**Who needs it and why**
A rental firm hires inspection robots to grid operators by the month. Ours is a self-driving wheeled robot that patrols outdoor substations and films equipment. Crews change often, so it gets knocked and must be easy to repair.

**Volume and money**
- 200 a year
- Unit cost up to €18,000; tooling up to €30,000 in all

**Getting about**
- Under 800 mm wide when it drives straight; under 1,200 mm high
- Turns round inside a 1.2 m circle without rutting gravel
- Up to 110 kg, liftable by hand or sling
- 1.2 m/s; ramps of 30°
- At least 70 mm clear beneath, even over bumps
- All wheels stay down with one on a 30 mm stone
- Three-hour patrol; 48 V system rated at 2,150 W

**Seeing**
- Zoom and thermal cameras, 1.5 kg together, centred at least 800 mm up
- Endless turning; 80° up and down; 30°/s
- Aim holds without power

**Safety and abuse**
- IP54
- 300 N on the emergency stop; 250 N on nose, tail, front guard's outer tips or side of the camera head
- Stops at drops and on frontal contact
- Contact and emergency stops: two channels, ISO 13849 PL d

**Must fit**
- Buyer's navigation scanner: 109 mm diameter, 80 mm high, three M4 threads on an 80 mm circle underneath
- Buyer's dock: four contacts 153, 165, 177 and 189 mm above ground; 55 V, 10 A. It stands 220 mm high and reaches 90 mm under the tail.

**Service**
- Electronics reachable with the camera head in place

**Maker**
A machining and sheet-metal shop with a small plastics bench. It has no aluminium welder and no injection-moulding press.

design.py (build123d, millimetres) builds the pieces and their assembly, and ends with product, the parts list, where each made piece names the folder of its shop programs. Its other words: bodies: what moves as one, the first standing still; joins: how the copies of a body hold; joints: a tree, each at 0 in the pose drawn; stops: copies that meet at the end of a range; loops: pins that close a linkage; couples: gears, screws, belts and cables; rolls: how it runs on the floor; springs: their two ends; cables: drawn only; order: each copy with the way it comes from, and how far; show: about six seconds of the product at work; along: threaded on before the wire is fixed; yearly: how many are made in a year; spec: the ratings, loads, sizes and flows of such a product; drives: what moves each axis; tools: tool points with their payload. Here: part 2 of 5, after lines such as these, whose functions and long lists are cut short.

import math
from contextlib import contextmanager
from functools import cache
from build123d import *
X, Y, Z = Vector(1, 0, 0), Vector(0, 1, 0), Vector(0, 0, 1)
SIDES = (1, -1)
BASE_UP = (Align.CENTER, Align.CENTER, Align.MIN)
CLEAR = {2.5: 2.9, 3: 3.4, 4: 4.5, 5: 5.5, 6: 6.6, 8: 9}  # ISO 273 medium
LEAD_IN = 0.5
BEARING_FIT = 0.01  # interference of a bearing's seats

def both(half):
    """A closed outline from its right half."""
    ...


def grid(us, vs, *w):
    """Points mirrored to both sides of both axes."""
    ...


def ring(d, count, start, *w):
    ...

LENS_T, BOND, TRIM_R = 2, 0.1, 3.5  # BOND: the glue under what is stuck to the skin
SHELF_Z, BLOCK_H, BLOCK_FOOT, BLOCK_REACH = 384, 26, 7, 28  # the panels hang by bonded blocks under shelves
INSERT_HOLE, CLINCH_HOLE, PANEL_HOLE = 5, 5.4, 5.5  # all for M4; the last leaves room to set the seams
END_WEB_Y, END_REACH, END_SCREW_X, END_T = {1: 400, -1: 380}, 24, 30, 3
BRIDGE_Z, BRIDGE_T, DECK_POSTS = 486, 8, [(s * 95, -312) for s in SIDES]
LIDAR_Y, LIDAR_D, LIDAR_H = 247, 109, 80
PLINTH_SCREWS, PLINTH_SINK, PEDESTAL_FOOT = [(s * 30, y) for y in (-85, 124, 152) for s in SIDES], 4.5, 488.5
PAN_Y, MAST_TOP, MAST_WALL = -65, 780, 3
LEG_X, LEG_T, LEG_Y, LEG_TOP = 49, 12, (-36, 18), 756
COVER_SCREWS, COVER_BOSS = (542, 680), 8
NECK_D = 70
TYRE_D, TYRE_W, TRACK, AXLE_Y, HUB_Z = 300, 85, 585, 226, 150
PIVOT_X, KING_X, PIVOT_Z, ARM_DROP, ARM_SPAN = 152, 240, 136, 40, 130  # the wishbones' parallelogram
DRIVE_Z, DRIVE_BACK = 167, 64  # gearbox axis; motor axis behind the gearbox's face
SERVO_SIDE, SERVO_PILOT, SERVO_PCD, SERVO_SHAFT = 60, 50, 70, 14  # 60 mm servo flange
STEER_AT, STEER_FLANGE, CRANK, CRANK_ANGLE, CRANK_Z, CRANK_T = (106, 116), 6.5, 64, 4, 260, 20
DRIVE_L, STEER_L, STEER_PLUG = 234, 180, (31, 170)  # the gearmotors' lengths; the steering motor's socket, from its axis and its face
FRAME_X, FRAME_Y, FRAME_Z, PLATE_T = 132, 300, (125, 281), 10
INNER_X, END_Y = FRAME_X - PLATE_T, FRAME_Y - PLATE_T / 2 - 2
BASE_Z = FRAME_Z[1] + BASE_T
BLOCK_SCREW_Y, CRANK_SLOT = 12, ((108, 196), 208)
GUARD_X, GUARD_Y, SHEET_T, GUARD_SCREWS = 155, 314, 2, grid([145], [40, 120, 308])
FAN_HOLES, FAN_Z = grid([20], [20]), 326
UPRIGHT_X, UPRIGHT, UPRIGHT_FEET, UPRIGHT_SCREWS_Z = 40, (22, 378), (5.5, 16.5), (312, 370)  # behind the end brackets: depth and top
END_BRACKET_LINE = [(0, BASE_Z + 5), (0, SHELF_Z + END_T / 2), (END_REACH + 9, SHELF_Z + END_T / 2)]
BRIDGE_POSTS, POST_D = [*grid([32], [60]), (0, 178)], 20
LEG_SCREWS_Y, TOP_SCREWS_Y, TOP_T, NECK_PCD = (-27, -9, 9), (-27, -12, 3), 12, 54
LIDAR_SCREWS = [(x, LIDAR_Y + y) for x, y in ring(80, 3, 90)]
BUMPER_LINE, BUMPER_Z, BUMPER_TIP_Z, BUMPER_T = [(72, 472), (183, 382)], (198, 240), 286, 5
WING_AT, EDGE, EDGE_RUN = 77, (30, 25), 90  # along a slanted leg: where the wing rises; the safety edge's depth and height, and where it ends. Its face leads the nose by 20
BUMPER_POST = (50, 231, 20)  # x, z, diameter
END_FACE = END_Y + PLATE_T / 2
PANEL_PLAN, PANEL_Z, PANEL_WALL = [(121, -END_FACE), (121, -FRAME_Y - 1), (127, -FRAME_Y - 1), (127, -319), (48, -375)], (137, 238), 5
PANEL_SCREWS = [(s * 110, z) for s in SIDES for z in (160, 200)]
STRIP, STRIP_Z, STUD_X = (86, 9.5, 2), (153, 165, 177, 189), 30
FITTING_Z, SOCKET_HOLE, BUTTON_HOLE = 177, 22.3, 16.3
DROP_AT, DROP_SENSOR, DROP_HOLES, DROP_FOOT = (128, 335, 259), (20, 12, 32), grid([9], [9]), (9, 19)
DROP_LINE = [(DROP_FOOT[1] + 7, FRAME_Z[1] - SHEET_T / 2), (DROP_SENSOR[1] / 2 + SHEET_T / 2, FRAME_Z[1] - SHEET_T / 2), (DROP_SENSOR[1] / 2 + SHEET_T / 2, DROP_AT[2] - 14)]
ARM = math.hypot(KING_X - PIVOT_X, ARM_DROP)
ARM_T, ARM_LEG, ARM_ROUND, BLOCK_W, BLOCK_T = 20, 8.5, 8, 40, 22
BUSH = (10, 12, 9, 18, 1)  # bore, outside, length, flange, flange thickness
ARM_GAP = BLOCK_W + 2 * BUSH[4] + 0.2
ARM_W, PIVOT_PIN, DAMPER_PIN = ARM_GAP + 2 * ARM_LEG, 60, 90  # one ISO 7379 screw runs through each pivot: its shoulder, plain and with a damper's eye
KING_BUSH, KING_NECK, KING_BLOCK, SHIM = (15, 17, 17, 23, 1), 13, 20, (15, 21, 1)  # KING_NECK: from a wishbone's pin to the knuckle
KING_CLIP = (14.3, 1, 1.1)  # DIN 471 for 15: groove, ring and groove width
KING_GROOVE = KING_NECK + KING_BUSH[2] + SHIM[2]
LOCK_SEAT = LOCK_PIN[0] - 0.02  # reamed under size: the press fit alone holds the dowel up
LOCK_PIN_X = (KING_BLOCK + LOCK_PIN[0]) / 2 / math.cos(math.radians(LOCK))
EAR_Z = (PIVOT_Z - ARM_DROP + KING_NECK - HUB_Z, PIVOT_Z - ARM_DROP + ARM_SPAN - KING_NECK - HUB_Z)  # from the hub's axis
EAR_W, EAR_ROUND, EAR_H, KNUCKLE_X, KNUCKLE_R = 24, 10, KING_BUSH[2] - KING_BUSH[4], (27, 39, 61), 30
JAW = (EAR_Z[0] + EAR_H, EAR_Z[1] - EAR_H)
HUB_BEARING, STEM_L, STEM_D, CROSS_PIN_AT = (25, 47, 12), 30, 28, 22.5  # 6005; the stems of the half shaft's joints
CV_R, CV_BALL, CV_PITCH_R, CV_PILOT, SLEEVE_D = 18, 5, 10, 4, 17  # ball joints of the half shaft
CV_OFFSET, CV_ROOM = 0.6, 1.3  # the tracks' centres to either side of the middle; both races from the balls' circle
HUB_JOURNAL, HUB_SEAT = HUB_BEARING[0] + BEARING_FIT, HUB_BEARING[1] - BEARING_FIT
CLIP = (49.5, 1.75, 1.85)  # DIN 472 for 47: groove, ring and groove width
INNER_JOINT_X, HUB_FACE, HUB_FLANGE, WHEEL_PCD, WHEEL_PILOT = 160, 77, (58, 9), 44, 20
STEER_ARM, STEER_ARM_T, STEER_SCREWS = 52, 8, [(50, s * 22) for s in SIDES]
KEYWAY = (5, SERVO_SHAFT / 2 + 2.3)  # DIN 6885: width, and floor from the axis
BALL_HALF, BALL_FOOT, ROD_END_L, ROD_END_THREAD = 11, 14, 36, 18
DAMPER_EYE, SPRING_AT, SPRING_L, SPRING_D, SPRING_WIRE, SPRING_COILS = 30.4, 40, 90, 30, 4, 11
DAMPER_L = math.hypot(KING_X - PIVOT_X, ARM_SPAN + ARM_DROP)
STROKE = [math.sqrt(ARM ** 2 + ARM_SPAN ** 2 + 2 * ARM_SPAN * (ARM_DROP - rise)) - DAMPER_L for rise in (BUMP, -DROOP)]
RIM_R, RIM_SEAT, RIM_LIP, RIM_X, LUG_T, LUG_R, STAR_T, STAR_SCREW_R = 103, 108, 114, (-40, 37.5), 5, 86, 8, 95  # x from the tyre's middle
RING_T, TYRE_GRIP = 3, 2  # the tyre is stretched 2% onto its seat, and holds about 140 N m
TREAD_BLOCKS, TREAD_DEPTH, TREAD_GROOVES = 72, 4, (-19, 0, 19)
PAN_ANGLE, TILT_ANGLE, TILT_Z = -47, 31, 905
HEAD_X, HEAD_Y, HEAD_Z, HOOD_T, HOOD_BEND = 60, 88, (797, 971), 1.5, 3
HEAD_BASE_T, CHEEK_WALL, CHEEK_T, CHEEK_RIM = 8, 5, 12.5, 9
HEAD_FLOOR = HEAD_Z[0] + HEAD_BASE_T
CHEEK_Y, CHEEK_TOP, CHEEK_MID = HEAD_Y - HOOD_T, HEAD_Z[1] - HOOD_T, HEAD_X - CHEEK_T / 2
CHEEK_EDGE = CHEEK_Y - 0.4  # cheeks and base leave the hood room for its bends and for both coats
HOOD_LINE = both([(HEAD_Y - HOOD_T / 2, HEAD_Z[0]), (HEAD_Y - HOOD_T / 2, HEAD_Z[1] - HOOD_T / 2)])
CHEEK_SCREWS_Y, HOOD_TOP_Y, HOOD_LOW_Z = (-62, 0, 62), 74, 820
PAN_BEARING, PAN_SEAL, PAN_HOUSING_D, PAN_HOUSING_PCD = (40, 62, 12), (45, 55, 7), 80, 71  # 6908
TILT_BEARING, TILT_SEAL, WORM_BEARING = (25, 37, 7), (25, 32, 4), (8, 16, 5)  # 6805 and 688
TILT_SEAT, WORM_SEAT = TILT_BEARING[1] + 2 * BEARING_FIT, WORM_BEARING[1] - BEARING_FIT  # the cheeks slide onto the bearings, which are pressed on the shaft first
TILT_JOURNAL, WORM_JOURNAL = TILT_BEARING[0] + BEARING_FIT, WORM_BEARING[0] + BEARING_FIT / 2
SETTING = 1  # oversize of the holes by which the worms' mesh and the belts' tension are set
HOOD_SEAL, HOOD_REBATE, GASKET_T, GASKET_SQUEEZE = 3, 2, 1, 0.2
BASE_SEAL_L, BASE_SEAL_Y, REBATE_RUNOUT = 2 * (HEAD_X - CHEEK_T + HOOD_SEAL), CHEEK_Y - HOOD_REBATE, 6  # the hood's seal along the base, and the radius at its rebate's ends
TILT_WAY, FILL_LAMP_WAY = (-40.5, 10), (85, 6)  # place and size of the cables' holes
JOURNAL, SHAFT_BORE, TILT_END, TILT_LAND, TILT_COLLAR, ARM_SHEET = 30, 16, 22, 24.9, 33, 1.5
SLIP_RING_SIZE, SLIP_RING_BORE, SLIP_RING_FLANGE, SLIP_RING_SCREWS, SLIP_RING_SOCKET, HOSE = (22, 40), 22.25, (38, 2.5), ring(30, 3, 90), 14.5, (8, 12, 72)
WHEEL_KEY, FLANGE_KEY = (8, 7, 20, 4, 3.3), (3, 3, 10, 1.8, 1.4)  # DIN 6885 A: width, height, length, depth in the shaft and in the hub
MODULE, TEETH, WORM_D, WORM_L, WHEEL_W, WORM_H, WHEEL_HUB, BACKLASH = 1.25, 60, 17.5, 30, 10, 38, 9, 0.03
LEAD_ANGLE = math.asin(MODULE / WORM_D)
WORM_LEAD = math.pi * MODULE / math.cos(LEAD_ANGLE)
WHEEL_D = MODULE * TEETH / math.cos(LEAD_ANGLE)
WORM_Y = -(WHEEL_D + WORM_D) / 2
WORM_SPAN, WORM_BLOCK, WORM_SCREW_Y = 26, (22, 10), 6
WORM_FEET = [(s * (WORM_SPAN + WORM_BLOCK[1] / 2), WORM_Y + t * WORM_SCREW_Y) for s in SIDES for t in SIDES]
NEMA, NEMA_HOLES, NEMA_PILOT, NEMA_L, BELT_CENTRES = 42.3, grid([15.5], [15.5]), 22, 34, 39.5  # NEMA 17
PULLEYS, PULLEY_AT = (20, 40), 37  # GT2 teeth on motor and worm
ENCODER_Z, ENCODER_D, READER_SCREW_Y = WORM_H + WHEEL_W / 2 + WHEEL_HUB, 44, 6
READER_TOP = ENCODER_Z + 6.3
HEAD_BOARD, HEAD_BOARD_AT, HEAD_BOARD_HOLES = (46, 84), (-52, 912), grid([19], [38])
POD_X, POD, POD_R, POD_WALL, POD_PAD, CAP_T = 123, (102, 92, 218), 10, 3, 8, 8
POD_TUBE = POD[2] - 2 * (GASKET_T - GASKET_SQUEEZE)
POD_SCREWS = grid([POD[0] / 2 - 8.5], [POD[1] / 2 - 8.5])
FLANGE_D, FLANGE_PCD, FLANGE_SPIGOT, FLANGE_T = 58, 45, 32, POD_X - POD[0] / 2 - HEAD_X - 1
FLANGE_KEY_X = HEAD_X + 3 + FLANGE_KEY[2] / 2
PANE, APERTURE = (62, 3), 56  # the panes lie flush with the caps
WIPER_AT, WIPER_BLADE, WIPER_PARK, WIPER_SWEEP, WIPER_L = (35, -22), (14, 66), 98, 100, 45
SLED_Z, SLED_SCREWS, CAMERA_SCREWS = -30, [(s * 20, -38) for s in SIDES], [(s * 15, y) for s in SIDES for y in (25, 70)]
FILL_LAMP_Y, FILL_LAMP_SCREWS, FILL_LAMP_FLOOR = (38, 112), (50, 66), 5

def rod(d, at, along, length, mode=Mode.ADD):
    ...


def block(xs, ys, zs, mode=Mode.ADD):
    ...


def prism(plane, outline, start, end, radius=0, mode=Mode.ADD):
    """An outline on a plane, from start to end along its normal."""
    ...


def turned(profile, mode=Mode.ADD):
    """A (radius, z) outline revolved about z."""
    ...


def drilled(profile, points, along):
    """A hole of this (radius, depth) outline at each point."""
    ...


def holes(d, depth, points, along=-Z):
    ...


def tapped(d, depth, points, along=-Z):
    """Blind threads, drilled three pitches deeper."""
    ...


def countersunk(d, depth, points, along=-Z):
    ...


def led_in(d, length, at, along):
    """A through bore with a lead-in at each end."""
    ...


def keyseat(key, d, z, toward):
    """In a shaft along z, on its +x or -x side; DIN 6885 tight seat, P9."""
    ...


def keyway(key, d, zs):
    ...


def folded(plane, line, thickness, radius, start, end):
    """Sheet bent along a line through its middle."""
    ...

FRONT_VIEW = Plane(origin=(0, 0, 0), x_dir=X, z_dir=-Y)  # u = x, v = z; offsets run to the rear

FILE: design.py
@cache
def make_end_bracket():
    """Its web stands on y = 0, against two uprights."""
    with BuildPart() as part:
        folded(Plane.YZ, END_BRACKET_LINE, END_T, END_T, -48, 48)
        holes(CLEAR[4], END_T, [(s * UPRIGHT_X, END_T / 2, z) for s in SIDES for z in UPRIGHT_SCREWS_Z], -Y)
        holes(CLINCH_HOLE, END_T, [(s * END_SCREW_X, END_REACH, SHELF_Z) for s in SIDES], Z)
        holes(46, END_T, [(0, END_T / 2, FAN_Z)], -Y)
        holes(CLEAR[3], END_T, [(x, END_T / 2, FAN_Z + z) for x, z in FAN_HOLES], -Y)
    return part.part


@cache
def make_upright():
    """Takes a push on nose or tail to the base plate; the bracket lies against y = 0."""
    deep, top = UPRIGHT
    with BuildPart() as part:
        prism(Plane.YZ, [(0, BASE_Z), (0, top), (6 - deep, top), (-deep, UPRIGHT_SCREWS_Z[0]), (-deep, BASE_Z)], -PLATE_T / 2, PLATE_T / 2)
        tapped(5, 11.5, [(0, -back, BASE_Z) for back in UPRIGHT_FEET], Z)
        tapped(4, 10.5, [(0, 0, z) for z in UPRIGHT_SCREWS_Z], -Y)
    return part.part


@cache
def make_drop_sensor_bracket():
    """Pierced for a sensor that looks either way."""
    with BuildPart() as part:
        folded(FRONT_VIEW, DROP_LINE, SHEET_T, SHEET_T, -15, 15)
        holes(CLEAR[4], SHEET_T, [(DROP_FOOT[1], s * DROP_FOOT[0], FRAME_Z[1]) for s in SIDES])
        holes(CLEAR[3], SHEET_T, [(DROP_SENSOR[1] / 2, y, DROP_AT[2] + z) for y, z in DROP_HOLES], X)
    return part.part


def post(d, length, thread, depth):
    turned([(0, 0), (d / 2 - LEAD_IN, 0), (d / 2, LEAD_IN), (d / 2, length - LEAD_IN), (d / 2 - LEAD_IN, length), (0, length)])
    tapped(thread, depth, [(0, 0, length)])
    tapped(thread, depth, [(0, 0, 0)], Z)


@cache
def make_bridge_post():
    with BuildPart() as part:
        post(POST_D, BRIDGE_Z - BRIDGE_T - BASE_Z, 8, 18)
    return part.part


@cache
def make_bumper_post():
    with BuildPart() as part:
        post(BUMPER_POST[2], BUMPER_LINE[0][1] - BUMPER_T / 2 - END_FACE, 6, 15)
    return part.part


@cache
def make_bridge():
    with BuildPart() as part:
        with BuildSketch(Plane.XY.offset(-BRIDGE_T)):
            Polygon(*both([(58, -102), (58, 70), (42, 100), (42, LIDAR_Y - 20)]), align=None)
            with Locations((0, LIDAR_Y)):
                Circle(LIDAR_D / 2 - 2)
        extrude(amount=BRIDGE_T)
        holes(CLEAR[8], BRIDGE_T, [(*p, 0) for p in BRIDGE_POSTS])
        holes(CLEAR[6], BRIDGE_T, [(s * LEG_X, y, 0) for s in SIDES for y in LEG_SCREWS_Y])
        holes(CLEAR[4], BRIDGE_T, [(*p, 0) for p in LIDAR_SCREWS])
        holes(4, BRIDGE_T, [(*p, 0) for p in PLINTH_SCREWS])
        holes(24, BRIDGE_T, [(0, LIDAR_Y, 0), (22, 0, 0), (-22, 0, 0)])
    return part.part


@cache
def make_mast_leg():
    """Countersunk from both faces, so that it serves on either side; y is measured from its middle."""
    half, mid = (LEG_Y[1] - LEG_Y[0]) / 2, sum(LEG_Y) / 2
    with BuildPart() as part:
        prism(Plane.YZ, [(-half, BRIDGE_Z), (half, BRIDGE_Z), (half, LEG_TOP - 8), (half - 8, LEG_TOP + 3), (-half, LEG_TOP + 3)], -LEG_T / 2, LEG_T / 2)
        prism(Plane.YZ, both([(14, 565), (14, 660)]), -LEG_T, LEG_T, 12, Mode.SUBTRACT)
        tapped(6, 14, [(0, y - mid, BRIDGE_Z) for y in LEG_SCREWS_Y], Z)
        for s in SIDES:
            countersunk(5, LEG_T, [(s * LEG_T / 2, y - mid, LEG_TOP - TOP_T / 2) for y in TOP_SCREWS_Y], -s * X)
            tapped(4, 10, [(0, s * half, z) for z in COVER_SCREWS], -s * Y)
    return part.part


@cache
def make_mast_top_plate():
    half = LEG_X - LEG_T / 2
    with BuildPart() as part:
        prism(Plane.XY, both([(half, PAN_Y - 38), (half, 12)]), -TOP_T, 0, 3)
        holes(SLIP_RING_FLANGE[0] + 2, TOP_T, [(0, PAN_Y, 0)])
        holes(CLEAR[6], TOP_T, [(x, PAN_Y + y, 0) for x, y in ring(NECK_PCD, 4, 45)])
        for s in SIDES:
            tapped(5, 10, [(s * half, y, -TOP_T / 2) for y in TOP_SCREWS_Y], -s * X)
    return part.part


WING = Vector(BUMPER_LINE[1]) - Vector(BUMPER_LINE[0])


@cache
def make_bumper():
    (x, y), end = BUMPER_LINE[0], WING.length
    with BuildPart() as part:
        folded(Plane.XY, both(BUMPER_LINE[::-1]), BUMPER_T, BUMPER_T, BUMPER_Z[0], BUMPER_TIP_Z)
        block((-x - 10, x + 10), (y - 20, y + 10), (BUMPER_Z[1], BUMPER_TIP_Z), Mode.SUBTRACT)
        for s in SIDES:
            plane = Plane(origin=(s * x, y, 0), x_dir=(s * WING.X, WING.Y, 0), z_dir=Vector(s * WING.X, WING.Y, 0).cross(Z))
            prism(plane, [(0, BUMPER_Z[1]), (WING_AT, BUMPER_Z[1]), (end - 8, BUMPER_TIP_Z), (0, BUMPER_TIP_Z)], -5, 5, mode=Mode.SUBTRACT)
            prism(plane, [(EDGE_RUN, BUMPER_Z[0]), (end + 1, BUMPER_Z[0]), (end + 1, BUMPER_TIP_Z - 20)], -5, 5, mode=Mode.SUBTRACT)
        holes(CLEAR[6], 10, [(s * BUMPER_POST[0], y + 5, BUMPER_POST[1]) for s in SIDES], -Y)
    return part.part


@cache
def make_safety_edge():
    out, along = (BUMPER_T + EDGE[0]) / 2, WING.normalized()
    bend = Vector(BUMPER_LINE[0]) + Vector(out * math.tan(math.radians(X.get_angle(along) / 2)), out)
    end = Vector(BUMPER_LINE[0]) + along * EDGE_RUN + Z.cross(along) * out
    with BuildPart() as part:
        folded(Plane.XY, both([tuple(end)[:2], tuple(bend)[:2]]), EDGE[0], 2 * BUMPER_T, BUMPER_Z[0], BUMPER_Z[0] + EDGE[1])
    return part.part


def panel_facet(side):
    """The middle of a slanted face of the contact panel, z pointing out of it."""
    (xa, ya), (xb, yb) = PANEL_PLAN[-2:]
    return Plane(origin=(side * (xa + xb) / 2, (ya + yb) / 2, FITTING_Z), x_dir=Z, z_dir=(side * (ya - yb), xb - xa, 0))


@cache
def make_contact_panel():
    face = PANEL_PLAN[-1][1]
    with BuildPart() as part:
        prism(Plane.XY, both(PANEL_PLAN), *PANEL_Z)
        for z in range(PANEL_Z[0] + 7, PANEL_Z[1] - 4, 8):  # ribs
            with BuildSketch(Plane.XY.offset(z)):
                Polygon(*both([(140, -312), (140, -390)]), align=None)
                Polygon(*both([(125.5, -312), (125.5, -318), (47.5, face + 1.5)]), align=None, mode=Mode.SUBTRACT)
                if z < STRIP_Z[-1] + 6:
                    Polygon(*both([(STRIP[0] / 2 + 2, -312), (STRIP[0] / 2 + 2, -390)]), align=None, mode=Mode.SUBTRACT)
            extrude(amount=3, mode=Mode.SUBTRACT)
        prism(Plane.XY, both([(102, -END_FACE), (102, -329.3), (46, face + PANEL_WALL + 1)]), PANEL_Z[0] + PANEL_WALL, PANEL_Z[1] - PANEL_WALL, mode=Mode.SUBTRACT)
        for side, size, d in ((-1, 25, SOCKET_HOLE), (1, 14, BUTTON_HOLE)):
            prism(panel_facet(side), both([(size, -size), (size, size)]), -2, 1, 6, Mode.SUBTRACT)
            prism(panel_facet(side), both([(16, -16), (16, 16)]), -12, -PANEL_WALL, 4, Mode.SUBTRACT)
            holes(d, 10, [panel_facet(side).origin], -panel_facet(side).z_dir)
        holes(CLEAR[3], 8, [(s * STUD_X, face, z) for s in SIDES for z in STRIP_Z], Y)
        holes(6, PANEL_WALL, [(0, face + 16, PANEL_Z[0])], Z)  # drain
        holes(INSERT_HOLE, 10, [(x, -END_FACE, z) for x, z in PANEL_SCREWS], -Y)
    return part.part


@cache
def make_charging_strip():
    with BuildPart() as part:
        prism(Plane.XY, both([(STRIP[0] / 2, -STRIP[1] / 2), (STRIP[0] / 2, STRIP[1] / 2)]), 0, STRIP[2], 1.5)
        holes(3, STRIP[2], [(s * STUD_X, 0, STRIP[2]) for s in SIDES])
    return part.part


# ---------------------------------------------------------------- suspension, steering and wheels

@cache
def make_pivot_block():
    """Its pin runs along z; its foot lies on the side plate at -x."""
    foot = FRAME_X - PIVOT_X
    with BuildPart() as part:
        with BuildSketch(Plane.XY.offset(-BLOCK_W / 2)):
            Circle(BLOCK_T / 2)
            Rectangle(-foot, BLOCK_T, align=(Align.MAX, Align.CENTER))
        extrude(amount=BLOCK_W)
        led_in(BUSH[0], BLOCK_W, (0, 0, BLOCK_W / 2), -Z)
        tapped(6, 9.5, [(foot, 0, s * BLOCK_SCREW_Y) for s in SIDES], X)
    return part.part


@cache
def make_wishbone():
    """Lies along x from its inner pin; the pins run along y."""
    half, end = ARM_W / 2, ARM_T / 2
    with BuildPart() as part:
        block((-end, ARM + end), (-half, half), (-end, end))
        fillet(part.edges().filter_by(Axis.Y), ARM_ROUND)
        for x0, x1 in ((-30, 26), (ARM - 26, ARM + 30)):
            prism(Plane.XY, [(x0, -ARM_GAP / 2), (x1, -ARM_GAP / 2), (x1, ARM_GAP / 2), (x0, ARM_GAP / 2)], -end, end, 7, Mode.SUBTRACT)
        prism(Plane.XY, [(ARM / 2 + x, y) for x, y in both([(14, -18), (14, 18)])], -end, end, 7, Mode.SUBTRACT)
        holes(BUSH[1], 2 * half, [(x, half, 0) for x in (0, ARM)], -Y)
    return part.part


@cache
def make_kingpin_block():
    """Swings in the wishbone about y; the kingpin is one piece with it, along z toward the knuckle."""
    half, r, groove, collar = KING_BLOCK / 2, KING_BUSH[0] / 2 - 0.01, KING_GROOVE + KING_CLIP[2], KING_NECK - 0.1
    with BuildPart() as part:
        prism(Plane.XY, both([(half, -BLOCK_W / 2), (half, BLOCK_W / 2)]), -half, half, 2)
        turned([(0, half), (half - 0.5, half), (half - 0.5, collar), (r, collar), (r, KING_GROOVE), (KING_CLIP[0] / 2, KING_GROOVE), (KING_CLIP[0] / 2, groove), (r, groove), (r, groove + 1), (r - LEAD_IN, groove + 1 + LEAD_IN), (0, groove + 1 + LEAD_IN)])
        led_in(BUSH[0], BLOCK_W, (0, BLOCK_W / 2, 0), -Y)
    return part.part


@cache
def make_knuckle():
    """The kingpin is its z axis, the hub's axis its x."""
    back, spine, face = KNUCKLE_X
    bore_end = STEM_L + 2 * HUB_BEARING[2]
    with BuildPart() as part:
        block((-EAR_W / 2, spine), (-EAR_W / 2, EAR_W / 2), EAR_Z)
        fillet(part.edges().filter_by(Axis.Z).group_by(Axis.X)[0], EAR_ROUND)
        block((-EAR_W, back), (-EAR_W, EAR_W), JAW, Mode.SUBTRACT)
        with BuildSketch(Plane.YZ.offset(back)) as housing:
            Circle(KNUCKLE_R)
            Rectangle(2 * KNUCKLE_R, KNUCKLE_R + 1, align=(Align.CENTER, Align.MIN))
            fillet(housing.vertices().group_by(Axis.Y)[-1], 6)
        extrude(amount=face - back)
        with BuildSketch(Plane.YZ.offset(back)):  # webs from the ears to the housing
            Polygon(*both([(EAR_W / 2, EAR_Z[0]), ring(2 * KNUCKLE_R, 1, -35)[0], (KNUCKLE_R, 0), (KNUCKLE_R, KNUCKLE_R - 3), (EAR_W / 2, EAR_Z[1])]), align=None)
        extrude(amount=spine - back)
        r = HUB_SEAT / 2
        groove = face - bore_end
        drilled([(r + LEAD_IN, 0), (r, LEAD_IN), (r, groove - CLIP[2]), (CLIP[0] / 2, groove - CLIP[2]), (CLIP[0] / 2, groove), (r, groove), (r, face - STEM_L), (20, face - STEM_L), (20, face - back)], [(face, 0, 0)], -X)
        holes(KING_BUSH[1], EAR_Z[1] - EAR_Z[0], [(0, 0, EAR_Z[1])])
        drilled([(LOCK_SEAT / 2 + LEAD_IN, 0), (LOCK_SEAT / 2, LEAD_IN), (LOCK_SEAT / 2, EAR_H)], [(LOCK_PIN_X, 0, EAR_Z[1])], -Z)
        tapped(6, 11.5, [(x, y, KNUCKLE_R + 1) for x, y in STEER_SCREWS])
    return part.part


@cache
def make_steering_arm():
    """Two high-tensile screws clamp it on the knuckle; its inner edge lies against the spine."""
    spine = KNUCKLE_X[1]
    with BuildPart() as part:
        prism(Plane.XY, [(spine, KNUCKLE_R), (59, KNUCKLE_R), (59, -44), (40, -STEER_ARM - 10), (-10, -STEER_ARM - 10), (-10, -STEER_ARM + 10), (spine, -STEER_ARM + 10)], -STEER_ARM_T / 2, STEER_ARM_T / 2, 6)
        holes(CLEAR[6], STEER_ARM_T, [(*p, STEER_ARM_T / 2) for p in STEER_SCREWS])
        holes(6, STEER_ARM_T, [(0, -STEER_ARM, STEER_ARM_T / 2)])
    return part.part


@cache
def make_crank():
    with BuildPart() as part:
        with BuildSketch():
            with BuildLine():
                Polyline((0, 14), (CRANK, 8), (CRANK, -8), (0, -14), close=True)
            make_face()
            Circle(14)
            with Locations((CRANK, 0)):
                Circle(8)
        extrude(amount=CRANK_T)
        drilled([(SERVO_SHAFT / 2 + LEAD_IN, 0), (SERVO_SHAFT / 2, LEAD_IN), (SERVO_SHAFT / 2, CRANK_T)], [(0, 0, CRANK_T)], -Z)
        block((0, KEYWAY[1]), (-KEYWAY[0] / 2, KEYWAY[0] / 2), (0, CRANK_T), Mode.SUBTRACT)
        holes(6, CRANK_T, [(CRANK, 0, CRANK_T)])
        holes(5, 9, [(-14, 0, CRANK_T / 2)], X)
    return part.part


CRANK_PIN = Vector(STEER_AT[0] + CRANK * math.sin(math.radians(CRANK_ANGLE)), STEER_AT[1] + CRANK * math.cos(math.radians(CRANK_ANGLE)), CRANK_Z - BALL_HALF)
STEER_PIN = Vector(KING_X, AXLE_Y - STEER_ARM, HUB_Z + KNUCKLE_R + 1 + STEER_ARM_T + BALL_HALF)
TIE_GAP = ROD_END_L - ROD_END_THREAD + 6  # from a ball to the tie rod's end
TIE_L = (CRANK_PIN - STEER_PIN).length - 2 * TIE_GAP


@cache
def make_tie_rod():
    with BuildPart() as part:
        post(10, TIE_L, 6, 16)
    return part.part


@cache
def make_rod_end():
    """The eye; its shank runs along +x."""
    with BuildPart() as part:
        Cylinder(11, 7)
        rod(6, (9, 0, 0), X, ROD_END_L - 9)
        Sphere(8.05, mode=Mode.SUBTRACT)
    return part.part


@cache
def make_rod_end_ball():
    with BuildPart() as part:
        Sphere(8)
        foot = [(0, BALL_HALF), (BALL_FOOT / 2, BALL_HALF), (BALL_FOOT / 2, BALL_HALF - 0.8), (4.2, BALL_HALF - 3)]  # wide, so that the screw's preload takes the bending
        turned([*foot, *[(r, -z) for r, z in reversed(foot)]])
        Cylinder(3.05, 2 * BALL_HALF, mode=Mode.SUBTRACT)
    return part.part


@cache
def make_hub():
    """Along z from the kingpin outward."""
    seat, r = STEM_L + 2 * HUB_BEARING[2], HUB_JOURNAL / 2
    stub, back, pilot = SERVO_SHAFT / 2 - 0.01, HUB_FACE - HUB_FLANGE[1], WHEEL_PILOT / 2 - 0.02
    with BuildPart() as part:
        turned([(0, 16), (stub - LEAD_IN, 16), (stub, 16 + LEAD_IN), (stub, STEM_L + 0.3), (r - LEAD_IN, STEM_L + 0.3), (r, STEM_L + 0.3 + LEAD_IN), (r, seat), (15.5, seat), (15.5, back - 3), (18.5, back),
                (HUB_FLANGE[0] / 2, back), (HUB_FLANGE[0] / 2, HUB_FACE), (pilot, HUB_FACE), (pilot, HUB_FACE + STAR_T), (pilot - 1, HUB_FACE + STAR_T + 1), (0, HUB_FACE + STAR_T + 1)])
        holes(6, HUB_FLANGE[1], ring(WHEEL_PCD, 6, 0, HUB_FACE))
        holes(5, 20, [(0, 10, CROSS_PIN_AT)], -Y)
    return part.part


def lugs(z, thickness, r):
    """Opens a wheel's face to the radius r, all but six screw lugs."""
    with BuildSketch(Plane.XY.offset(z)) as opening:
        Circle(r)
        with PolarLocations(0, 6):
            Polygon((LUG_R, -5), (r + 2, -17), (r + 2, 17), (LUG_R, 5), align=None, mode=Mode.SUBTRACT)
        fillet([v for v in opening.vertices() if math.hypot(v.X, v.Y) > r - 1], 7)
    extrude(opening.sketch, amount=thickness, mode=Mode.SUBTRACT)
    holes(CLEAR[5], thickness, ring(2 * STAR_SCREW_R, 6, 0, z), Z)


@cache
def make_rim():
    inner, outer = RIM_X
    with BuildPart() as part:
        turned([(RIM_R + 1, inner), (RIM_LIP - 3, inner), (RIM_LIP - 3, inner + 3), (RIM_SEAT, inner + 3), (RIM_SEAT, outer - 3), (RIM_SEAT - 1, outer),
                (LUG_R - 1, outer), (LUG_R - 1, outer - LUG_T), (RIM_R, outer - LUG_T), (RIM_R, inner + 1)])
        lugs(outer - LUG_T, LUG_T, RIM_R - 1)
    return part.part


@cache
def make_bead_ring():
    with BuildPart() as part:
        Cylinder(RIM_LIP, RING_T, align=BASE_UP)
        lugs(0, RING_T, RIM_R + 3)
    return part.part

@cache
def make_wheel_star():
    with BuildPart() as part:
        with BuildSketch() as star:
            with PolarLocations(0, 6):
                Polygon((0, -42), (RIM_R + 2, -6), (RIM_R + 2, 6), (0, 42), align=None)
            Circle(RIM_R - 0.3, mode=Mode.INTERSECT)
            fillet([v for v in star.vertices() if math.hypot(v.X, v.Y) < 70], 4)
        with BuildSketch(mode=Mode.PRIVATE) as window:
            Polygon((42, -16), (88, 0), (42, 16), align=None)
            fillet(window.vertices(), 2.5)
        extrude(star.sketch, amount=STAR_T)
        for k in range(6):
            extrude(window.sketch.rotate(Axis.Z, 60 * k), amount=STAR_T, mode=Mode.SUBTRACT)
        holes(WHEEL_PILOT, STAR_T, [(0, 0, STAR_T)])
        holes(CLEAR[6], STAR_T, ring(WHEEL_PCD, 6, 0, STAR_T))
        holes(5, STAR_T, ring(2 * STAR_SCREW_R, 6, 0, STAR_T))
    return part.part


def tyre_section(crown):
    half = TYRE_W / 2
    with BuildSketch(Plane.XZ) as section:
        with BuildLine():
            Polyline((131, -half), (RIM_LIP, 1 - half), (RIM_LIP - 2.5, RIM_X[0] + 3), (RIM_SEAT - TYRE_GRIP, RIM_X[0] + 3), (RIM_SEAT - TYRE_GRIP, RIM_X[1]), (RIM_LIP + 0.5, RIM_X[1]), (RIM_LIP + 2, half - 1), (131, half))
            for s in SIDES:
                ThreePointArc((131, s * half), (crown - 7, s * (half - 3.5)), (crown - 2, s * (half - 14)))
            ThreePointArc((crown - 2, 14 - half), (crown, 0), (crown - 2, half - 14))
        make_face()
    return section.sketch


@cache
def make_tyre():
    crown = TYRE_D / 2
    zigzag = [(-45, 1), (-30, -1), (-19, 2.5), (-9.5, -2.5), (0, 2), (9.5, -2.5), (19, 2.5), (30, -1), (45, 1)]
    with BuildPart(mode=Mode.PRIVATE) as sipe:
        prism(Plane.YZ, [*[(u - 1.5, v) for v, u in zigzag], *[(u + 1.5, v) for v, u in reversed(zigzag)]], 134, crown + 2)
    with BuildPart() as part:
        revolve(tyre_section(crown), Axis.Z)
        for z in TREAD_GROOVES:
            turned([(crown - 10, z - 1.5), (crown + 1, z - 1.5), (crown + 1, z + 1.5), (crown - 10, z + 1.5)], Mode.SUBTRACT)
        with PolarLocations(0, TREAD_BLOCKS, 180 / TREAD_BLOCKS):
            add(sipe.part, mode=Mode.SUBTRACT)
        half = TYRE_W / 2
        turned([(125, 3 - half), (137, 3 - half), (crown - TREAD_DEPTH - 3, 11 - half), (crown - TREAD_DEPTH - 0.5, -12), (crown - TREAD_DEPTH - 0.5, 12), (crown - TREAD_DEPTH - 3, half - 11), (137, half - 3), (125, half - 3)])
    return part.part


def cv_track():
    """The ball's way on the +y side."""
    with BuildSketch(Plane.XY.offset(CV_OFFSET).rotated((-40, 0, 0))) as section:
        with Locations((0, math.hypot(CV_PITCH_R, CV_OFFSET))):
            Circle(CV_BALL / 2 + 0.05)
    revolve(section.sketch, Axis((0, 0, CV_OFFSET), X), 75, mode=Mode.SUBTRACT)


@cache
def make_cv_joint_housing():
    """Outer race of a constant-velocity ball joint, with its pilot; its stem lies toward +z."""
    with BuildPart() as part:
        Sphere(CV_R)
        rod(STEM_D, (0, 0, 0), Z, STEM_L)
        Sphere(CV_PITCH_R + CV_ROOM, mode=Mode.SUBTRACT)
        rod(2 * CV_R, (0, 0, -2), -Z, CV_R, Mode.SUBTRACT)
        cv_track()
        rod(3, (0, 0, 0), Z, 13)
        Sphere(CV_PILOT)
        r = SERVO_SHAFT / 2
        drilled([(r + LEAD_IN, 0), (r, LEAD_IN), (r, STEM_L - 15.5)], [(0, 0, STEM_L)], -Z)
        holes(5, STEM_D, [(0, STEM_D / 2, CROSS_PIN_AT)], -Y)
    return part.part


@cache
def make_cv_joint_ball():
    with BuildPart() as part:  # one of six
        Sphere(CV_BALL / 2)
    return part.part


@cache
def make_cv_joint_cage():
    with BuildPart() as part:
        Sphere(CV_PITCH_R + 1)
        Sphere(CV_PITCH_R - 1, mode=Mode.SUBTRACT)
        Cylinder(CV_R, CV_BALL + 3, mode=Mode.INTERSECT)
        with Locations((0, CV_PITCH_R, 0)):
            Sphere(CV_BALL / 2 + 0.02, mode=Mode.SUBTRACT)
    return part.part


@cache
def make_cv_joint_boot():
    """Along the shaft from a joint's middle."""
    r = SLEEVE_D / 2 + 0.02
    folds = [(18.9, 4), (18.9, 6.5), (16.8, 9), (17.5, 12), (13, 15), (15, 18), (10.5, 21), (12.5, 24), (r + 1.2, 26), (r + 1.2, 38)]
    with BuildPart() as part:
        turned([*folds, *[(u - (1.2 if v > 25 else 1), v) for u, v in reversed(folds)]])
    return part.part


def shaft_end(length):
    """With the inner race of a joint, open toward the pilot."""
    Sphere(CV_PITCH_R - CV_ROOM)
    turned([(0, 0), (5, 0), (5, 18), (SLEEVE_D / 2, 20), (SLEEVE_D / 2, length), (0, length)])
    turned([(0, -1.2), (4, -1.2), (10, -3), (10, -10), (0, -10)], Mode.SUBTRACT)
    Sphere(CV_PILOT + 0.02, mode=Mode.SUBTRACT)
    cv_track()


@cache
def make_half_shaft_sleeve():
    with BuildPart() as part:
        shaft_end(53)
        with BuildSketch(Plane.XY.offset(22)):
            RegularPolygon(6.05, 6, major_radius=False)
        extrude(amount=31, mode=Mode.SUBTRACT)
    return part.part


@cache
def make_half_shaft_spline():
    with BuildPart() as part:
        shaft_end(24.5)
        with BuildSketch(Plane.XY.offset(24.5)):
            RegularPolygon(6, 6, major_radius=False)
        extrude(amount=31)
    return part.part


def damper_eye(z):
    rod(20, (0, -6, z), Y, 12)
    rod(15, (0, -DAMPER_EYE / 2, z), Y, DAMPER_EYE)
    led_in(BUSH[0] + 0.05, DAMPER_EYE, (0, DAMPER_EYE / 2, z), -Y)


@cache
def make_damper_body():
    """Along z from the lower eye."""
    with BuildPart() as part:
        turned([(0, 6), (5, 6), (5, 12), (8, 16), (8, SPRING_AT - 6), (SPRING_D / 2, SPRING_AT - 4), (SPRING_D / 2, SPRING_AT), (10.5, SPRING_AT), (10.5, 98), (4.05, 98), (4.05, 86), (8.05, 86), (8.05, SPRING_AT), (0, SPRING_AT)])
        damper_eye(0)
    return part.part


@cache
def make_damper_rod():
    """Drawn at its fitted height, with its piston, bump stop and upper spring seat."""
    piston, stop, seat = 86 - STROKE[1], 98 - STROKE[0], SPRING_AT + SPRING_L
    with BuildPart() as part:
        turned([(0, piston - 7), (8, piston - 7), (8, piston), (4, piston), (4, stop), (10.5, stop), (10.5, seat), (SPRING_D / 2, seat), (SPRING_D / 2, seat + 3), (11.5, seat + 3), (11.5, seat + 24), (4, seat + 24), (4, DAMPER_L - 6), (0, DAMPER_L - 6)])
        damper_eye(DAMPER_L)
    return part.part


@cache
def make_spring():
    with BuildPart() as part:
        coil = Edge.make_helix((SPRING_L - 2) / SPRING_COILS, SPRING_L - 2, (SPRING_D - SPRING_WIRE) / 2, center=(0, 0, 1))
        with BuildSketch(Plane(origin=coil @ 0, z_dir=coil % 0)):
            Circle(SPRING_WIRE / 2)
        sweep(path=coil, is_frenet=True)
        Cylinder(SPRING_D, SPRING_L, align=BASE_UP, mode=Mode.INTERSECT)
    return part.part


def square(side, z0, z1, at=(0, 0), corner=5):
    with BuildSketch(Plane.XY.offset(z0)) as sketch:
        with Locations(at):
            Rectangle(side, side)
        chamfer(sketch.vertices(), corner)
    extrude(sketch.sketch, amount=z1 - z0)


@cache
def make_drive_gearmotor():
    """Right-angle servo gearmotor: output along +z from its face, motor along +y."""
    half = SERVO_SIDE / 2
    with BuildPart() as part:
        square(SERVO_SIDE, -10, 0, corner=2)
        rod(SERVO_SIDE - 2, (0, 0, -10), -Z, 24)
        rod(SERVO_PILOT, (0, 0, 0), Z, 3)
        block((-half, half), (-half, 52), (-DRIVE_BACK - half, -DRIVE_BACK + half))
        prism(Plane(origin=(0, 0, -DRIVE_BACK), x_dir=X, z_dir=Y), both([(half - 6, half), (half, half - 6), (half, 6 - half), (half - 6, -half)]), 52, DRIVE_L - 34)  # motor and brake
        rod(52, (0, DRIVE_L - 34, -DRIVE_BACK), Y, 24)  # encoder
        rod(16, (0, DRIVE_L - 10, -DRIVE_BACK), Y, 10)  # plug
        holes(5, 10, ring(SERVO_PCD, 4, 45, 0))
        holes(20.1, 23, [(0, 0, 3)])
    return part.part


@cache
def make_drive_output():
    reach = INNER_JOINT_X - INNER_X
    with BuildPart() as part:
        turned([(0, -19.9), (10, -19.9), (10, reach - STEM_L), (SERVO_SHAFT / 2, reach - STEM_L), (SERVO_SHAFT / 2, reach - 16.5), (SERVO_SHAFT / 2 - LEAD_IN, reach - 16), (0, reach - 16)])
        holes(5, 20, [(0, 10, reach - CROSS_PIN_AT)], -Y)
    return part.part


@cache
def make_steering_gearmotor():
    """Planetary servo gearmotor: output along +z from its face."""
    with BuildPart() as part:
        square(SERVO_SIDE, -STEER_FLANGE, 0, corner=2)
        rod(SERVO_SIDE - 2, (0, 0, -STEER_FLANGE), -Z, 65 - STEER_FLANGE)
        rod(SERVO_PILOT, (0, 0, 0), Z, 3)
        square(42, -STEER_L, -65)  # motor, brake and encoder
        rod(14, (0, 0, -STEER_PLUG[1]), -X, STEER_PLUG[0])  # socket
        holes(CLEAR[5], STEER_FLANGE, ring(SERVO_PCD, 4, 45, 0))
        holes(17.1, 23, [(0, 0, 3)])
    return part.part


@cache
def make_steering_output():
    reach = BASE_Z - CRANK_Z
    with BuildPart() as part:
        turned([(0, -19.9), (8.5, -19.9), (8.5, reach - CRANK_T), (SERVO_SHAFT / 2 - 0.01, reach - CRANK_T), (SERVO_SHAFT / 2 - 0.01, reach - 1), (SERVO_SHAFT / 2 - LEAD_IN, reach - 0.5), (0, reach - 0.5)])
        block((0, SERVO_SHAFT / 2 + 2), (-2.49, 2.49), (reach - CRANK_T, reach - 2))  # its key
        holes(5, 12.5, [(0, 0, reach - 0.5)])  # DIN 332 centre thread
    return part.part


# ---------------------------------------------------------------- pan-tilt head

@cache
def make_neck():
    seal, seat, top = HEAD_Z[0] - 2, HEAD_FLOOR + 2 * PAN_BEARING[2] - 0.3, HEAD_FLOOR + ENCODER_Z + 6
    r, j, bore, way, room = (PAN_BEARING[0] + BEARING_FIT) / 2, JOURNAL / 2 - 0.01, SLIP_RING_BORE / 2, SHAFT_BORE / 2, LEG_TOP + SLIP_RING_SIZE[1] + 2
    with BuildPart() as part:
        turned([(bore + LEAD_IN, LEG_TOP), (NECK_D / 2 - LEAD_IN, LEG_TOP), (NECK_D / 2, LEG_TOP + LEAD_IN), (NECK_D / 2, seal - 1), (NECK_D / 2 - 1, seal), (PAN_SEAL[0] / 2, seal), (PAN_SEAL[0] / 2, HEAD_FLOOR - 1), (PAN_SEAL[0] / 2 - LEAD_IN, HEAD_FLOOR),
                (r, HEAD_FLOOR), (r, seat - LEAD_IN), (r - LEAD_IN, seat), (j, seat), (j, top - LEAD_IN), (j - LEAD_IN, top), (way, top), (way, room + 0.6 * (bore - way)), (bore, room), (bore, LEG_TOP + LEAD_IN)])
        keyseat(WHEEL_KEY, JOURNAL, HEAD_FLOOR + WORM_H, 1)
        tapped(3, 7, [(*p, LEG_TOP) for p in SLIP_RING_SCREWS], Z)
        tapped(6, 15, ring(NECK_PCD, 4, 45, LEG_TOP), Z)
    return part.part


@cache
def make_pan_housing():
    r, deep = (PAN_BEARING[1] - BEARING_FIT) / 2, 2 * PAN_BEARING[2]
    with BuildPart() as part:
        turned([(r + LEAD_IN, 0), (PAN_HOUSING_D / 2, 0), (PAN_HOUSING_D / 2, deep + 2), (PAN_HOUSING_D / 2 - 1, deep + 3), (r - 3, deep + 3), (r - 3, deep), (r, deep), (r, LEAD_IN)])
        tapped(4, 10, ring(PAN_HOUSING_PCD, 4, 0, 0), Z)
    return part.part


@cache
def make_head_base():
    with BuildPart() as part:
        prism(Plane.XY, both([(HEAD_X, -CHEEK_EDGE), (HEAD_X, CHEEK_EDGE)]), -HEAD_BASE_T, 0)
        with BuildSketch() as rebates:
            with Locations(grid([0], [BASE_SEAL_Y + REBATE_RUNOUT])):
                SlotCenterToCenter(BASE_SEAL_L, 2 * REBATE_RUNOUT)
        extrude(rebates.sketch, amount=-HOOD_SEAL, mode=Mode.SUBTRACT)
        r = PAN_SEAL[1] / 2
        drilled([(r + LEAD_IN, 0), (r, LEAD_IN), (r, PAN_SEAL[2]), (r - 3, PAN_SEAL[2]), (r - 3, HEAD_BASE_T)], [(0, 0, 0)], -Z)
        countersunk(4, HEAD_BASE_T, [(*p, -HEAD_BASE_T) for p in ring(PAN_HOUSING_PCD, 4, 0) + [(s * CHEEK_MID, y) for s in SIDES for y in CHEEK_SCREWS_Y]], Z)
        holes(4 + SETTING, HEAD_BASE_T, [(*p, 0) for p in WORM_FEET])
    return part.part


def cheek():
    """A side of the head, its outer face at x = 0 and the tilt axis along x."""
    low, high = HEAD_FLOOR - TILT_Z, CHEEK_TOP - TILT_Z
    for half, rebate, thick in ((CHEEK_EDGE, 0, CHEEK_T - HOOD_SEAL), (CHEEK_Y - HOOD_REBATE, HOOD_REBATE, CHEEK_T)):
        with BuildSketch(Plane.YZ) as side:
            Polygon(*both([(half, low), (half, high - rebate)]), align=None)
            fillet(side.vertices().group_by(Axis.Y)[-1], HOOD_BEND + 0.5 - rebate)
        extrude(side.sketch, amount=-thick)
    with BuildSketch(Plane.YZ.offset(-CHEEK_WALL)) as pocket:
        with Locations((0, (low + high + 5) / 2)):
            RectangleRounded(2 * (CHEEK_Y - CHEEK_RIM), high - low - 2 * CHEEK_RIM - 5, 6.5)
        Circle(TILT_BEARING[1] / 2 + 4, mode=Mode.SUBTRACT)
    extrude(pocket.sketch, amount=CHEEK_WALL - CHEEK_T, mode=Mode.SUBTRACT)
    r, seal = TILT_SEAT / 2, TILT_BEARING[2] + TILT_SEAL[2]
    drilled([(r + LEAD_IN, 0), (r, LEAD_IN), (r, TILT_BEARING[2]), (TILT_SEAL[1] / 2, TILT_BEARING[2]), (TILT_SEAL[1] / 2, seal), (13.5, seal), (13.5, CHEEK_T)], [(-CHEEK_T, 0, 0)], X)
    tapped(4, 9.5, [(-CHEEK_T / 2, y, low) for y in CHEEK_SCREWS_Y], Z)
    tapped(3, 5.5, [(-CHEEK_T / 2, s * HOOD_TOP_Y, high) for s in SIDES])
    for s in SIDES:
        tapped(3, 5.5, [(-CHEEK_T / 2, s * CHEEK_EDGE, HOOD_LOW_Z - TILT_Z)], -s * Y)


@cache
def make_left_cheek():
    with BuildPart() as part:
        cheek()
    return part.part


@cache
def make_right_cheek():
    with BuildPart() as part:
        cheek()
        holes(4 + SETTING, CHEEK_WALL, [(0, -v, -u) for u, v in WORM_FEET], -X)
        countersunk(3, CHEEK_WALL, [(0, HEAD_BOARD_AT[0] + u, HEAD_BOARD_AT[1] + v - TILT_Z) for u, v in HEAD_BOARD_HOLES], -X)
    return part.part


@cache
def make_hood():
    with BuildPart() as part:
        folded(Plane.YZ, HOOD_LINE, HOOD_T, HOOD_BEND, -HEAD_X, HEAD_X)
        holes(CLEAR[3], HOOD_T, grid([CHEEK_MID], [HOOD_TOP_Y], HEAD_Z[1]))
        holes(CLEAR[3], 2 * HEAD_Y, [(s * CHEEK_MID, HEAD_Y, HOOD_LOW_Z) for s in SIDES], -Y)
    return part.part


@cache
def make_hood_seal():
    """In a cheek's rebate; the hood squeezes it by a third."""
    out = HOOD_SEAL / 2 - HOOD_REBATE
    with BuildPart() as part:
        folded(Plane.YZ, both([(CHEEK_Y + out, HEAD_FLOOR - TILT_Z), (CHEEK_Y + out, CHEEK_TOP - TILT_Z + out)]), HOOD_SEAL, HOOD_BEND + 0.5 - HOOD_REBATE, -CHEEK_T, HOOD_SEAL - CHEEK_T)
    return part.part


@cache
def make_base_seal():
    """In a rebate of the head's base; both cheeks' strips stand on its ends, so that the hood is sealed all round."""
    with BuildPart() as part:
        block((-BASE_SEAL_L / 2, BASE_SEAL_L / 2), (BASE_SEAL_Y, BASE_SEAL_Y + HOOD_SEAL), (-HOOD_SEAL, 0))
    return part.part


TILT_WHEEL_X = HEAD_X - CHEEK_WALL - WORM_H


@cache
def make_tilt_shaft():
    """Three keyseats in one line clock the worm wheel and both pods; each stops on a shoulder. The seals' lands are smaller than the bearings' seats."""
    shoulder, end, collar = HEAD_X - CHEEK_T, POD_X - POD[0] / 2 + 4, TILT_WHEEL_X + WHEEL_W / 2 + WHEEL_HUB
    stub, land, r, j, seat = TILT_END / 2 - 0.01, TILT_LAND / 2, TILT_JOURNAL / 2, JOURNAL / 2 - 0.01, shoulder + TILT_BEARING[2]
    half = [(SHAFT_BORE / 2, end), (stub - LEAD_IN, end), (stub, end - LEAD_IN), (stub, HEAD_X + 1), (land - 0.3, HEAD_X + 1), (land, HEAD_X), (land, seat + 0.3), (r, seat), (r, shoulder), (j - 0.6, shoulder), (j, shoulder - 0.6)]
    with BuildPart() as part:
        turned([*half, (j, collar + 6), (TILT_COLLAR / 2, collar + 6), (TILT_COLLAR / 2, collar), (j, collar), *[(u, -v) for u, v in reversed(half)]])
        holes(TILT_WAY[1], 10, [(JOURNAL / 2, 0, TILT_WAY[0])], -X)
        keyseat(WHEEL_KEY, JOURNAL, TILT_WHEEL_X, -1)
        for s in SIDES:
            keyseat(FLANGE_KEY, TILT_END, s * FLANGE_KEY_X, -1)
    return part.part


@cache
def make_worm_wheel():
    """The middle of its teeth lies on z = 0."""
    pressure = math.atan(math.tan(math.radians(20)) / math.cos(LEAD_ANGLE))
    base, tip, root = WHEEL_D / 2 * math.cos(pressure), WHEEL_D / 2 + MODULE, WHEEL_D / 2 - 1.25 * MODULE
    twist = math.degrees(WHEEL_W * math.tan(LEAD_ANGLE) / (WHEEL_D / 2))

    def flank(r):
        a = math.acos(base / r)
        return math.degrees(math.pi / (2 * TEETH) - BACKLASH / WHEEL_D + math.tan(pressure) - pressure - math.tan(a) + a)

    with BuildPart() as part:
        with BuildSketch(Plane.XY.offset(-WHEEL_W / 2)) as teeth:
            Polygon(*[Vector(r, 0).rotate(Axis.Z, 360 * k / TEETH - twist / 2 + s * flank(r)) for k in range(TEETH) for s in (-1, 1) for r in (root, WHEEL_D / 2, tip)[::-s]], align=None)
        add(Solid.extrude_linear_with_rotation(teeth.sketch.face(), (0, 0, 0), (0, 0, WHEEL_W), twist))
        Cylinder(ENCODER_D / 2 + 1, WHEEL_W + 2 * WHEEL_HUB)
        end = WHEEL_W / 2 + WHEEL_HUB
        led_in(JOURNAL, 2 * end, (0, 0, end), -Z)
        keyway(WHEEL_KEY, JOURNAL, (-end, end))
        for way in (-X, Y):
            holes(4, 10, [way * (ENCODER_D / 2 + 1) + Z * (end - 4)], -way)
    return part.part


WORM_TIP = WORM_LEAD / 2 + BACKLASH - 2.5 * MODULE * math.tan(math.radians(20))  # width of the groove's floor


@cache
def make_worm():
    """Along z, the pulley's end at -z; a groove faces +x at z = 0."""
    top, root, j = WORM_D / 2 + MODULE, WORM_D / 2 - 1.25 * MODULE, WORM_JOURNAL / 2
    tail, nose, mouth = WORM_SPAN + 7, -PULLEY_AT - 14, WORM_TIP / 2 + (top + 0.3 - root) * math.tan(math.radians(20))
    with BuildPart(mode=Mode.PRIVATE) as groove:
        with BuildSketch(Plane.XZ):
            Polygon((root, -WORM_TIP / 2), (top + 0.3, -mouth), (top + 0.3, mouth), (root, WORM_TIP / 2), align=None)
        sweep(path=Edge.make_helix(WORM_LEAD, WORM_LEAD, WORM_D / 2), is_frenet=True)
    with BuildPart() as part:
        turned([(0, nose), (j - LEAD_IN, nose), (j, nose + LEAD_IN), (j, -WORM_SPAN), (5.2, -WORM_SPAN), (5.2, -WORM_L / 2), (root - 0.3, -WORM_L / 2), (top, 2 - WORM_L / 2),
                (top, WORM_L / 2 - 2), (root - 0.3, WORM_L / 2), (5.2, WORM_L / 2), (5.2, WORM_SPAN), (j, WORM_SPAN), (j, tail - LEAD_IN), (j - LEAD_IN, tail), (0, tail)])
        for k in range(-5, 5):
            add(Location((0, 0, k * WORM_LEAD)) * groove.part, mode=Mode.SUBTRACT)
    return part.part


def worm_seat():
    r = WORM_SEAT / 2
    drilled([(r + LEAD_IN, 0), (r, LEAD_IN), (r, WORM_BEARING[2]), (r - 1.5, WORM_BEARING[2]), (r - 1.5, WORM_BLOCK[1])], [(0, WORM_H, 0)], -Z)
    tapped(4, 10, [(s * WORM_SCREW_Y, 0, -WORM_BLOCK[1] / 2) for s in SIDES], Y)


@cache
def make_motor_block():
    """Stands on y = 0; the worm and the motor lie against its face z = 0."""
    half, motor = WORM_BLOCK[0] / 2, WORM_H + BELT_CENTRES
    with BuildPart() as part:
        prism(Plane.XY, both([(half, 0), (half, 46), (21, 58), (21, motor + 18), (18, motor + 21)]), -WORM_BLOCK[1], 0)
        worm_seat()
        holes(NEMA_PILOT + SETTING, WORM_BLOCK[1], [(0, motor, 0)])
        holes(3 + SETTING, WORM_BLOCK[1], [(x, motor + y, 0) for x, y in NEMA_HOLES])
    return part.part


@cache
def make_tail_bearing_block():
    with BuildPart() as part:
        prism(Plane.XY, both([(WORM_BLOCK[0] / 2, 0), (WORM_BLOCK[0] / 2, ENCODER_Z + 1)]), -WORM_BLOCK[1], 0)
        worm_seat()
        tapped(2.5, 4.5, [(s * READER_SCREW_Y, ENCODER_Z + 1, -WORM_BLOCK[1] / 2) for s in SIDES], -Y)
    return part.part


@cache
def make_stepper():
    with BuildPart() as part:
        square(NEMA, -NEMA_L, 0, corner=4.5)
        rod(NEMA_PILOT, (0, 0, 0), Z, 2)
        block((0, NEMA / 2 + 5), (-8, 8), (-NEMA_L, 8 - NEMA_L))  # socket
        holes(5.1, 12, [(0, 0, 2)])
        holes(3, 4.5, [(*p, 0) for p in NEMA_HOLES])
    return part.part


@cache
def make_stepper_shaft():
    with BuildPart() as part:
        rod(5, (0, 0, -9.9), Z, 33.9)
        block((2, 3), (-3, 3), (9, 24), Mode.SUBTRACT)
    return part.part


def pulley_r(teeth):
    return teeth / math.pi - 0.25


def pulley(teeth, bore):
    r = pulley_r(teeth)
    turned([(bore / 2, 0), (r + 2, 0), (r + 2, 0.8), (r, 0.8), (r, 7.8), (r + 2, 7.8), (r + 2, 8.6), (8, 8.6), (8, 14), (bore / 2, 14)])
    holes(3, 8, [(8, 0, 11.2)], -X)


@cache
def make_motor_pulley():
    with BuildPart() as part:
        pulley(PULLEYS[0], 5)
    return part.part


@cache
def make_worm_pulley():
    with BuildPart() as part:
        pulley(PULLEYS[1], WORM_BEARING[0])
    return part.part


@cache
def make_belt():
    """Round the worm's pulley at the origin and the motor's on +x."""
    small, large = (pulley_r(n) for n in PULLEYS)
    a = math.acos((large - small) / BELT_CENTRES)
    with BuildPart() as part:
        with BuildSketch(Plane.XY.offset(1.3)):
            for grow, mode in ((1.2, Mode.ADD), (0, Mode.SUBTRACT)):
                near, far = ([(x + (r + grow) * math.cos(a), s * (r + grow) * math.sin(a)) for s in SIDES] for x, r in ((0, large), (BELT_CENTRES, small)))
                with BuildLine():
                    ThreePointArc(near[0], (-large - grow, 0), near[1])
                    Line(near[1], far[1])
                    ThreePointArc(far[1], (BELT_CENTRES + small + grow, 0), far[0])
                    Line(far[0], near[0])
                make_face(mode=mode)
        extrude(amount=6)
    return part.part


@cache
def make_encoder_ring():
    with BuildPart() as part:
        turned([(JOURNAL / 2 + 0.02, 0), (ENCODER_D / 2, 0), (ENCODER_D / 2, 6), (JOURNAL / 2 + 0.02, 6)])
    return part.part


@cache
def make_encoder_reader():
    x = WORM_SPAN + WORM_BLOCK[1] / 2
    with BuildPart() as part:
        prism(Plane.XY, [(x + 5, WORM_Y - 10), (x + 5, -24), (19, -10), (6, -20), (x - 5, WORM_Y + 6), (x - 5, WORM_Y - 10)], 1, READER_TOP - ENCODER_Z)
        holes(ENCODER_D + 2 * SETTING, 7, [(0, 0, 7)])
        block((x + 2, x + 5), (-34, -26), (2, 5), Mode.SUBTRACT)  # socket
        holes(CLEAR[2.5], 7, [(x, WORM_Y + s * READER_SCREW_Y, 7) for s in SIDES])
    return part.part


@cache
def make_slip_ring():
    """Its flange lies under the neck, and the mast's harness plugs into the socket below it."""
    (d, length), (flange, t), bore = SLIP_RING_SIZE, SLIP_RING_FLANGE, HOSE[0] / 2 + 0.05
    with BuildPart() as part:
        turned([(0, -SLIP_RING_SOCKET), (9, -SLIP_RING_SOCKET), (9, -t), (flange / 2, -t), (flange / 2, 0), (d / 2, 0), (d / 2, length), (bore, length), (bore, length - 10), (bore + 2, length - 10), (bore + 2, length - 20), (0, length - 20)])
        holes(CLEAR[3], t, [(*p, 0) for p in SLIP_RING_SCREWS])
    return part.part


@cache
def make_slip_ring_rotor():
    with BuildPart() as part:
        rod(HOSE[0], (0, 0, SLIP_RING_SIZE[1] - 19.9), Z, 30)
        rod(HOSE[0] + 4, (0, 0, SLIP_RING_SIZE[1] - 19.9), Z, 9.8)
    return part.part


@cache
def make_slip_ring_arm():
    """Takes the slip ring's rotor round with the head through a soft hose, which gives to any runout; the leads run inside it, and are tied to its end."""
    x = WORM_SPAN + WORM_BLOCK[1] / 2
    with BuildPart() as part:
        prism(Plane.XY, [(x + 5, WORM_Y - 10), (x + 5, WORM_Y + 12), (4, 14), (-13, 3), (x - 5, WORM_Y + 4), (x - 5, WORM_Y - 10)], 0, ARM_SHEET, 2)
        holes(HOSE[1] - 0.4, ARM_SHEET, [(0, 0, ARM_SHEET)])
        holes(CLEAR[2.5], ARM_SHEET, [(x, WORM_Y + s * READER_SCREW_Y, ARM_SHEET) for s in SIDES])
    return part.part


@cache
def make_pod_flange():
    """Its face against the pod lies on z = 0."""
    r, thick = TILT_END / 2, FLANGE_T
    with BuildPart() as part:
        turned([(r + LEAD_IN, -thick), (FLANGE_D / 2 - LEAD_IN, -thick), (FLANGE_D / 2, LEAD_IN - thick), (FLANGE_D / 2, 0), (FLANGE_SPIGOT / 2 - 0.05, 0), (FLANGE_SPIGOT / 2 - 0.05, 3.5), (FLANGE_SPIGOT / 2 - 0.55, 4), (r, 4), (r, LEAD_IN - thick)])
        countersunk(4, thick, ring(FLANGE_PCD, 4, 45, -thick), Z)
        keyway(FLANGE_KEY, TILT_END, (-thick, 4))
        for way in (-X, Y):
            holes(5, FLANGE_D / 2 - 9, [way * (FLANGE_D / 2) - Z * (thick / 2)], -way)
    return part.part


def pod_section(pad=True):
    """The extrusion: an even wall, a boss in each corner and a pad for the flange on -x."""
    with BuildSketch() as section:
        RectangleRounded(POD[0], POD[1], POD_R)
        with BuildSketch(mode=Mode.SUBTRACT) as room:
            Rectangle(POD[0] - 2 * POD_WALL, POD[1] - 2 * POD_WALL)
            with Locations(grid([POD[0] / 2], [POD[1] / 2])):
                RectangleRounded(26, 26, 4, mode=Mode.SUBTRACT)
            if pad:
                with Locations((-POD[0] / 2, 0)):
                    RectangleRounded(2 * POD_PAD - 4, 46, 2, mode=Mode.SUBTRACT)
    return section.sketch


def pod_tube():
    """Along z, the head on its -x side, y up."""
    extrude(pod_section(), amount=POD_TUBE / 2, both=True)
    for s in SIDES:
        tapped(4, 10, [(*p, s * POD_TUBE / 2) for p in POD_SCREWS], -s * Z)
    holes(FLANGE_SPIGOT, POD_PAD, [(-POD[0] / 2, 0, 0)], X)
    holes(4, POD_PAD, [(-POD[0] / 2, u, v) for u, v in ring(FLANGE_PCD, 4, 45)], X)


@cache
def make_thermal_pod():
    with BuildPart() as part:
        pod_tube()
    return part.part


@cache
def make_camera_pod():
    with BuildPart() as part:
        pod_tube()
        holes(3, POD_WALL, [(0, POD[1] / 2, -y) for y in FILL_LAMP_SCREWS], -Y)
        holes(FILL_LAMP_WAY[1], POD_WALL, [(0, POD[1] / 2, -FILL_LAMP_WAY[0])], -Y)
    return part.part


@cache
def make_pod_gasket():
    with BuildPart() as part:
        extrude(pod_section(pad=False), amount=GASKET_T)
        holes(4.3, GASKET_T, [(*p, GASKET_T) for p in POD_SCREWS])
    return part.part


def cap():
    with BuildSketch() as outline:
        RectangleRounded(POD[0], POD[1], POD_R)
    extrude(outline.sketch, amount=CAP_T)
    drilled([(4, 0), (4, 4.2), (CLEAR[4] / 2, 4.2), (CLEAR[4] / 2, CAP_T)], [(*p, CAP_T) for p in POD_SCREWS], -Z)


@cache
def make_pod_rear_cap():
    with BuildPart() as part:
        cap()
        prism(Plane.XY, both([(36, -31), (36, 31)]), 0, CAP_T - 3, 8, Mode.SUBTRACT)
    return part.part


def front_cap():
    cap()
    drilled([(PANE[0] / 2 + 0.1, 0), (PANE[0] / 2 + 0.1, PANE[1] + BOND), (APERTURE / 2, PANE[1] + BOND), (APERTURE / 2, CAP_T)], [(0, 0, CAP_T)], -Z)
    tapped(3, 5, [(*p, 0) for p in SLED_SCREWS], Z)


@cache
def make_pod_front_cap():
    with BuildPart() as part:
        front_cap()
    return part.part


@cache
def make_wiper_cap():
    with BuildPart() as part:
        front_cap()
        holes(8, CAP_T, [(-WIPER_AT[0], WIPER_AT[1], CAP_T)])
    return part.part


@cache
def make_wiper_motor():
    """Its threaded bush, with the shaft's seal, stands on z = 0."""
    with BuildPart() as part:
        turned([(0, -WIPER_L), (8, -WIPER_L), (8, 0), (4, 0), (4, CAP_T), (2.05, CAP_T), (2.05, -5), (0, -5)])
    return part.part


@cache
def make_wiper_shaft():
    with BuildPart() as part:
        rod(4, (0, 0, -4.9), Z, CAP_T + 11.9)
        block((1.5, 2), (-2, 2), (CAP_T + 2, CAP_T + 7), Mode.SUBTRACT)
    return part.part
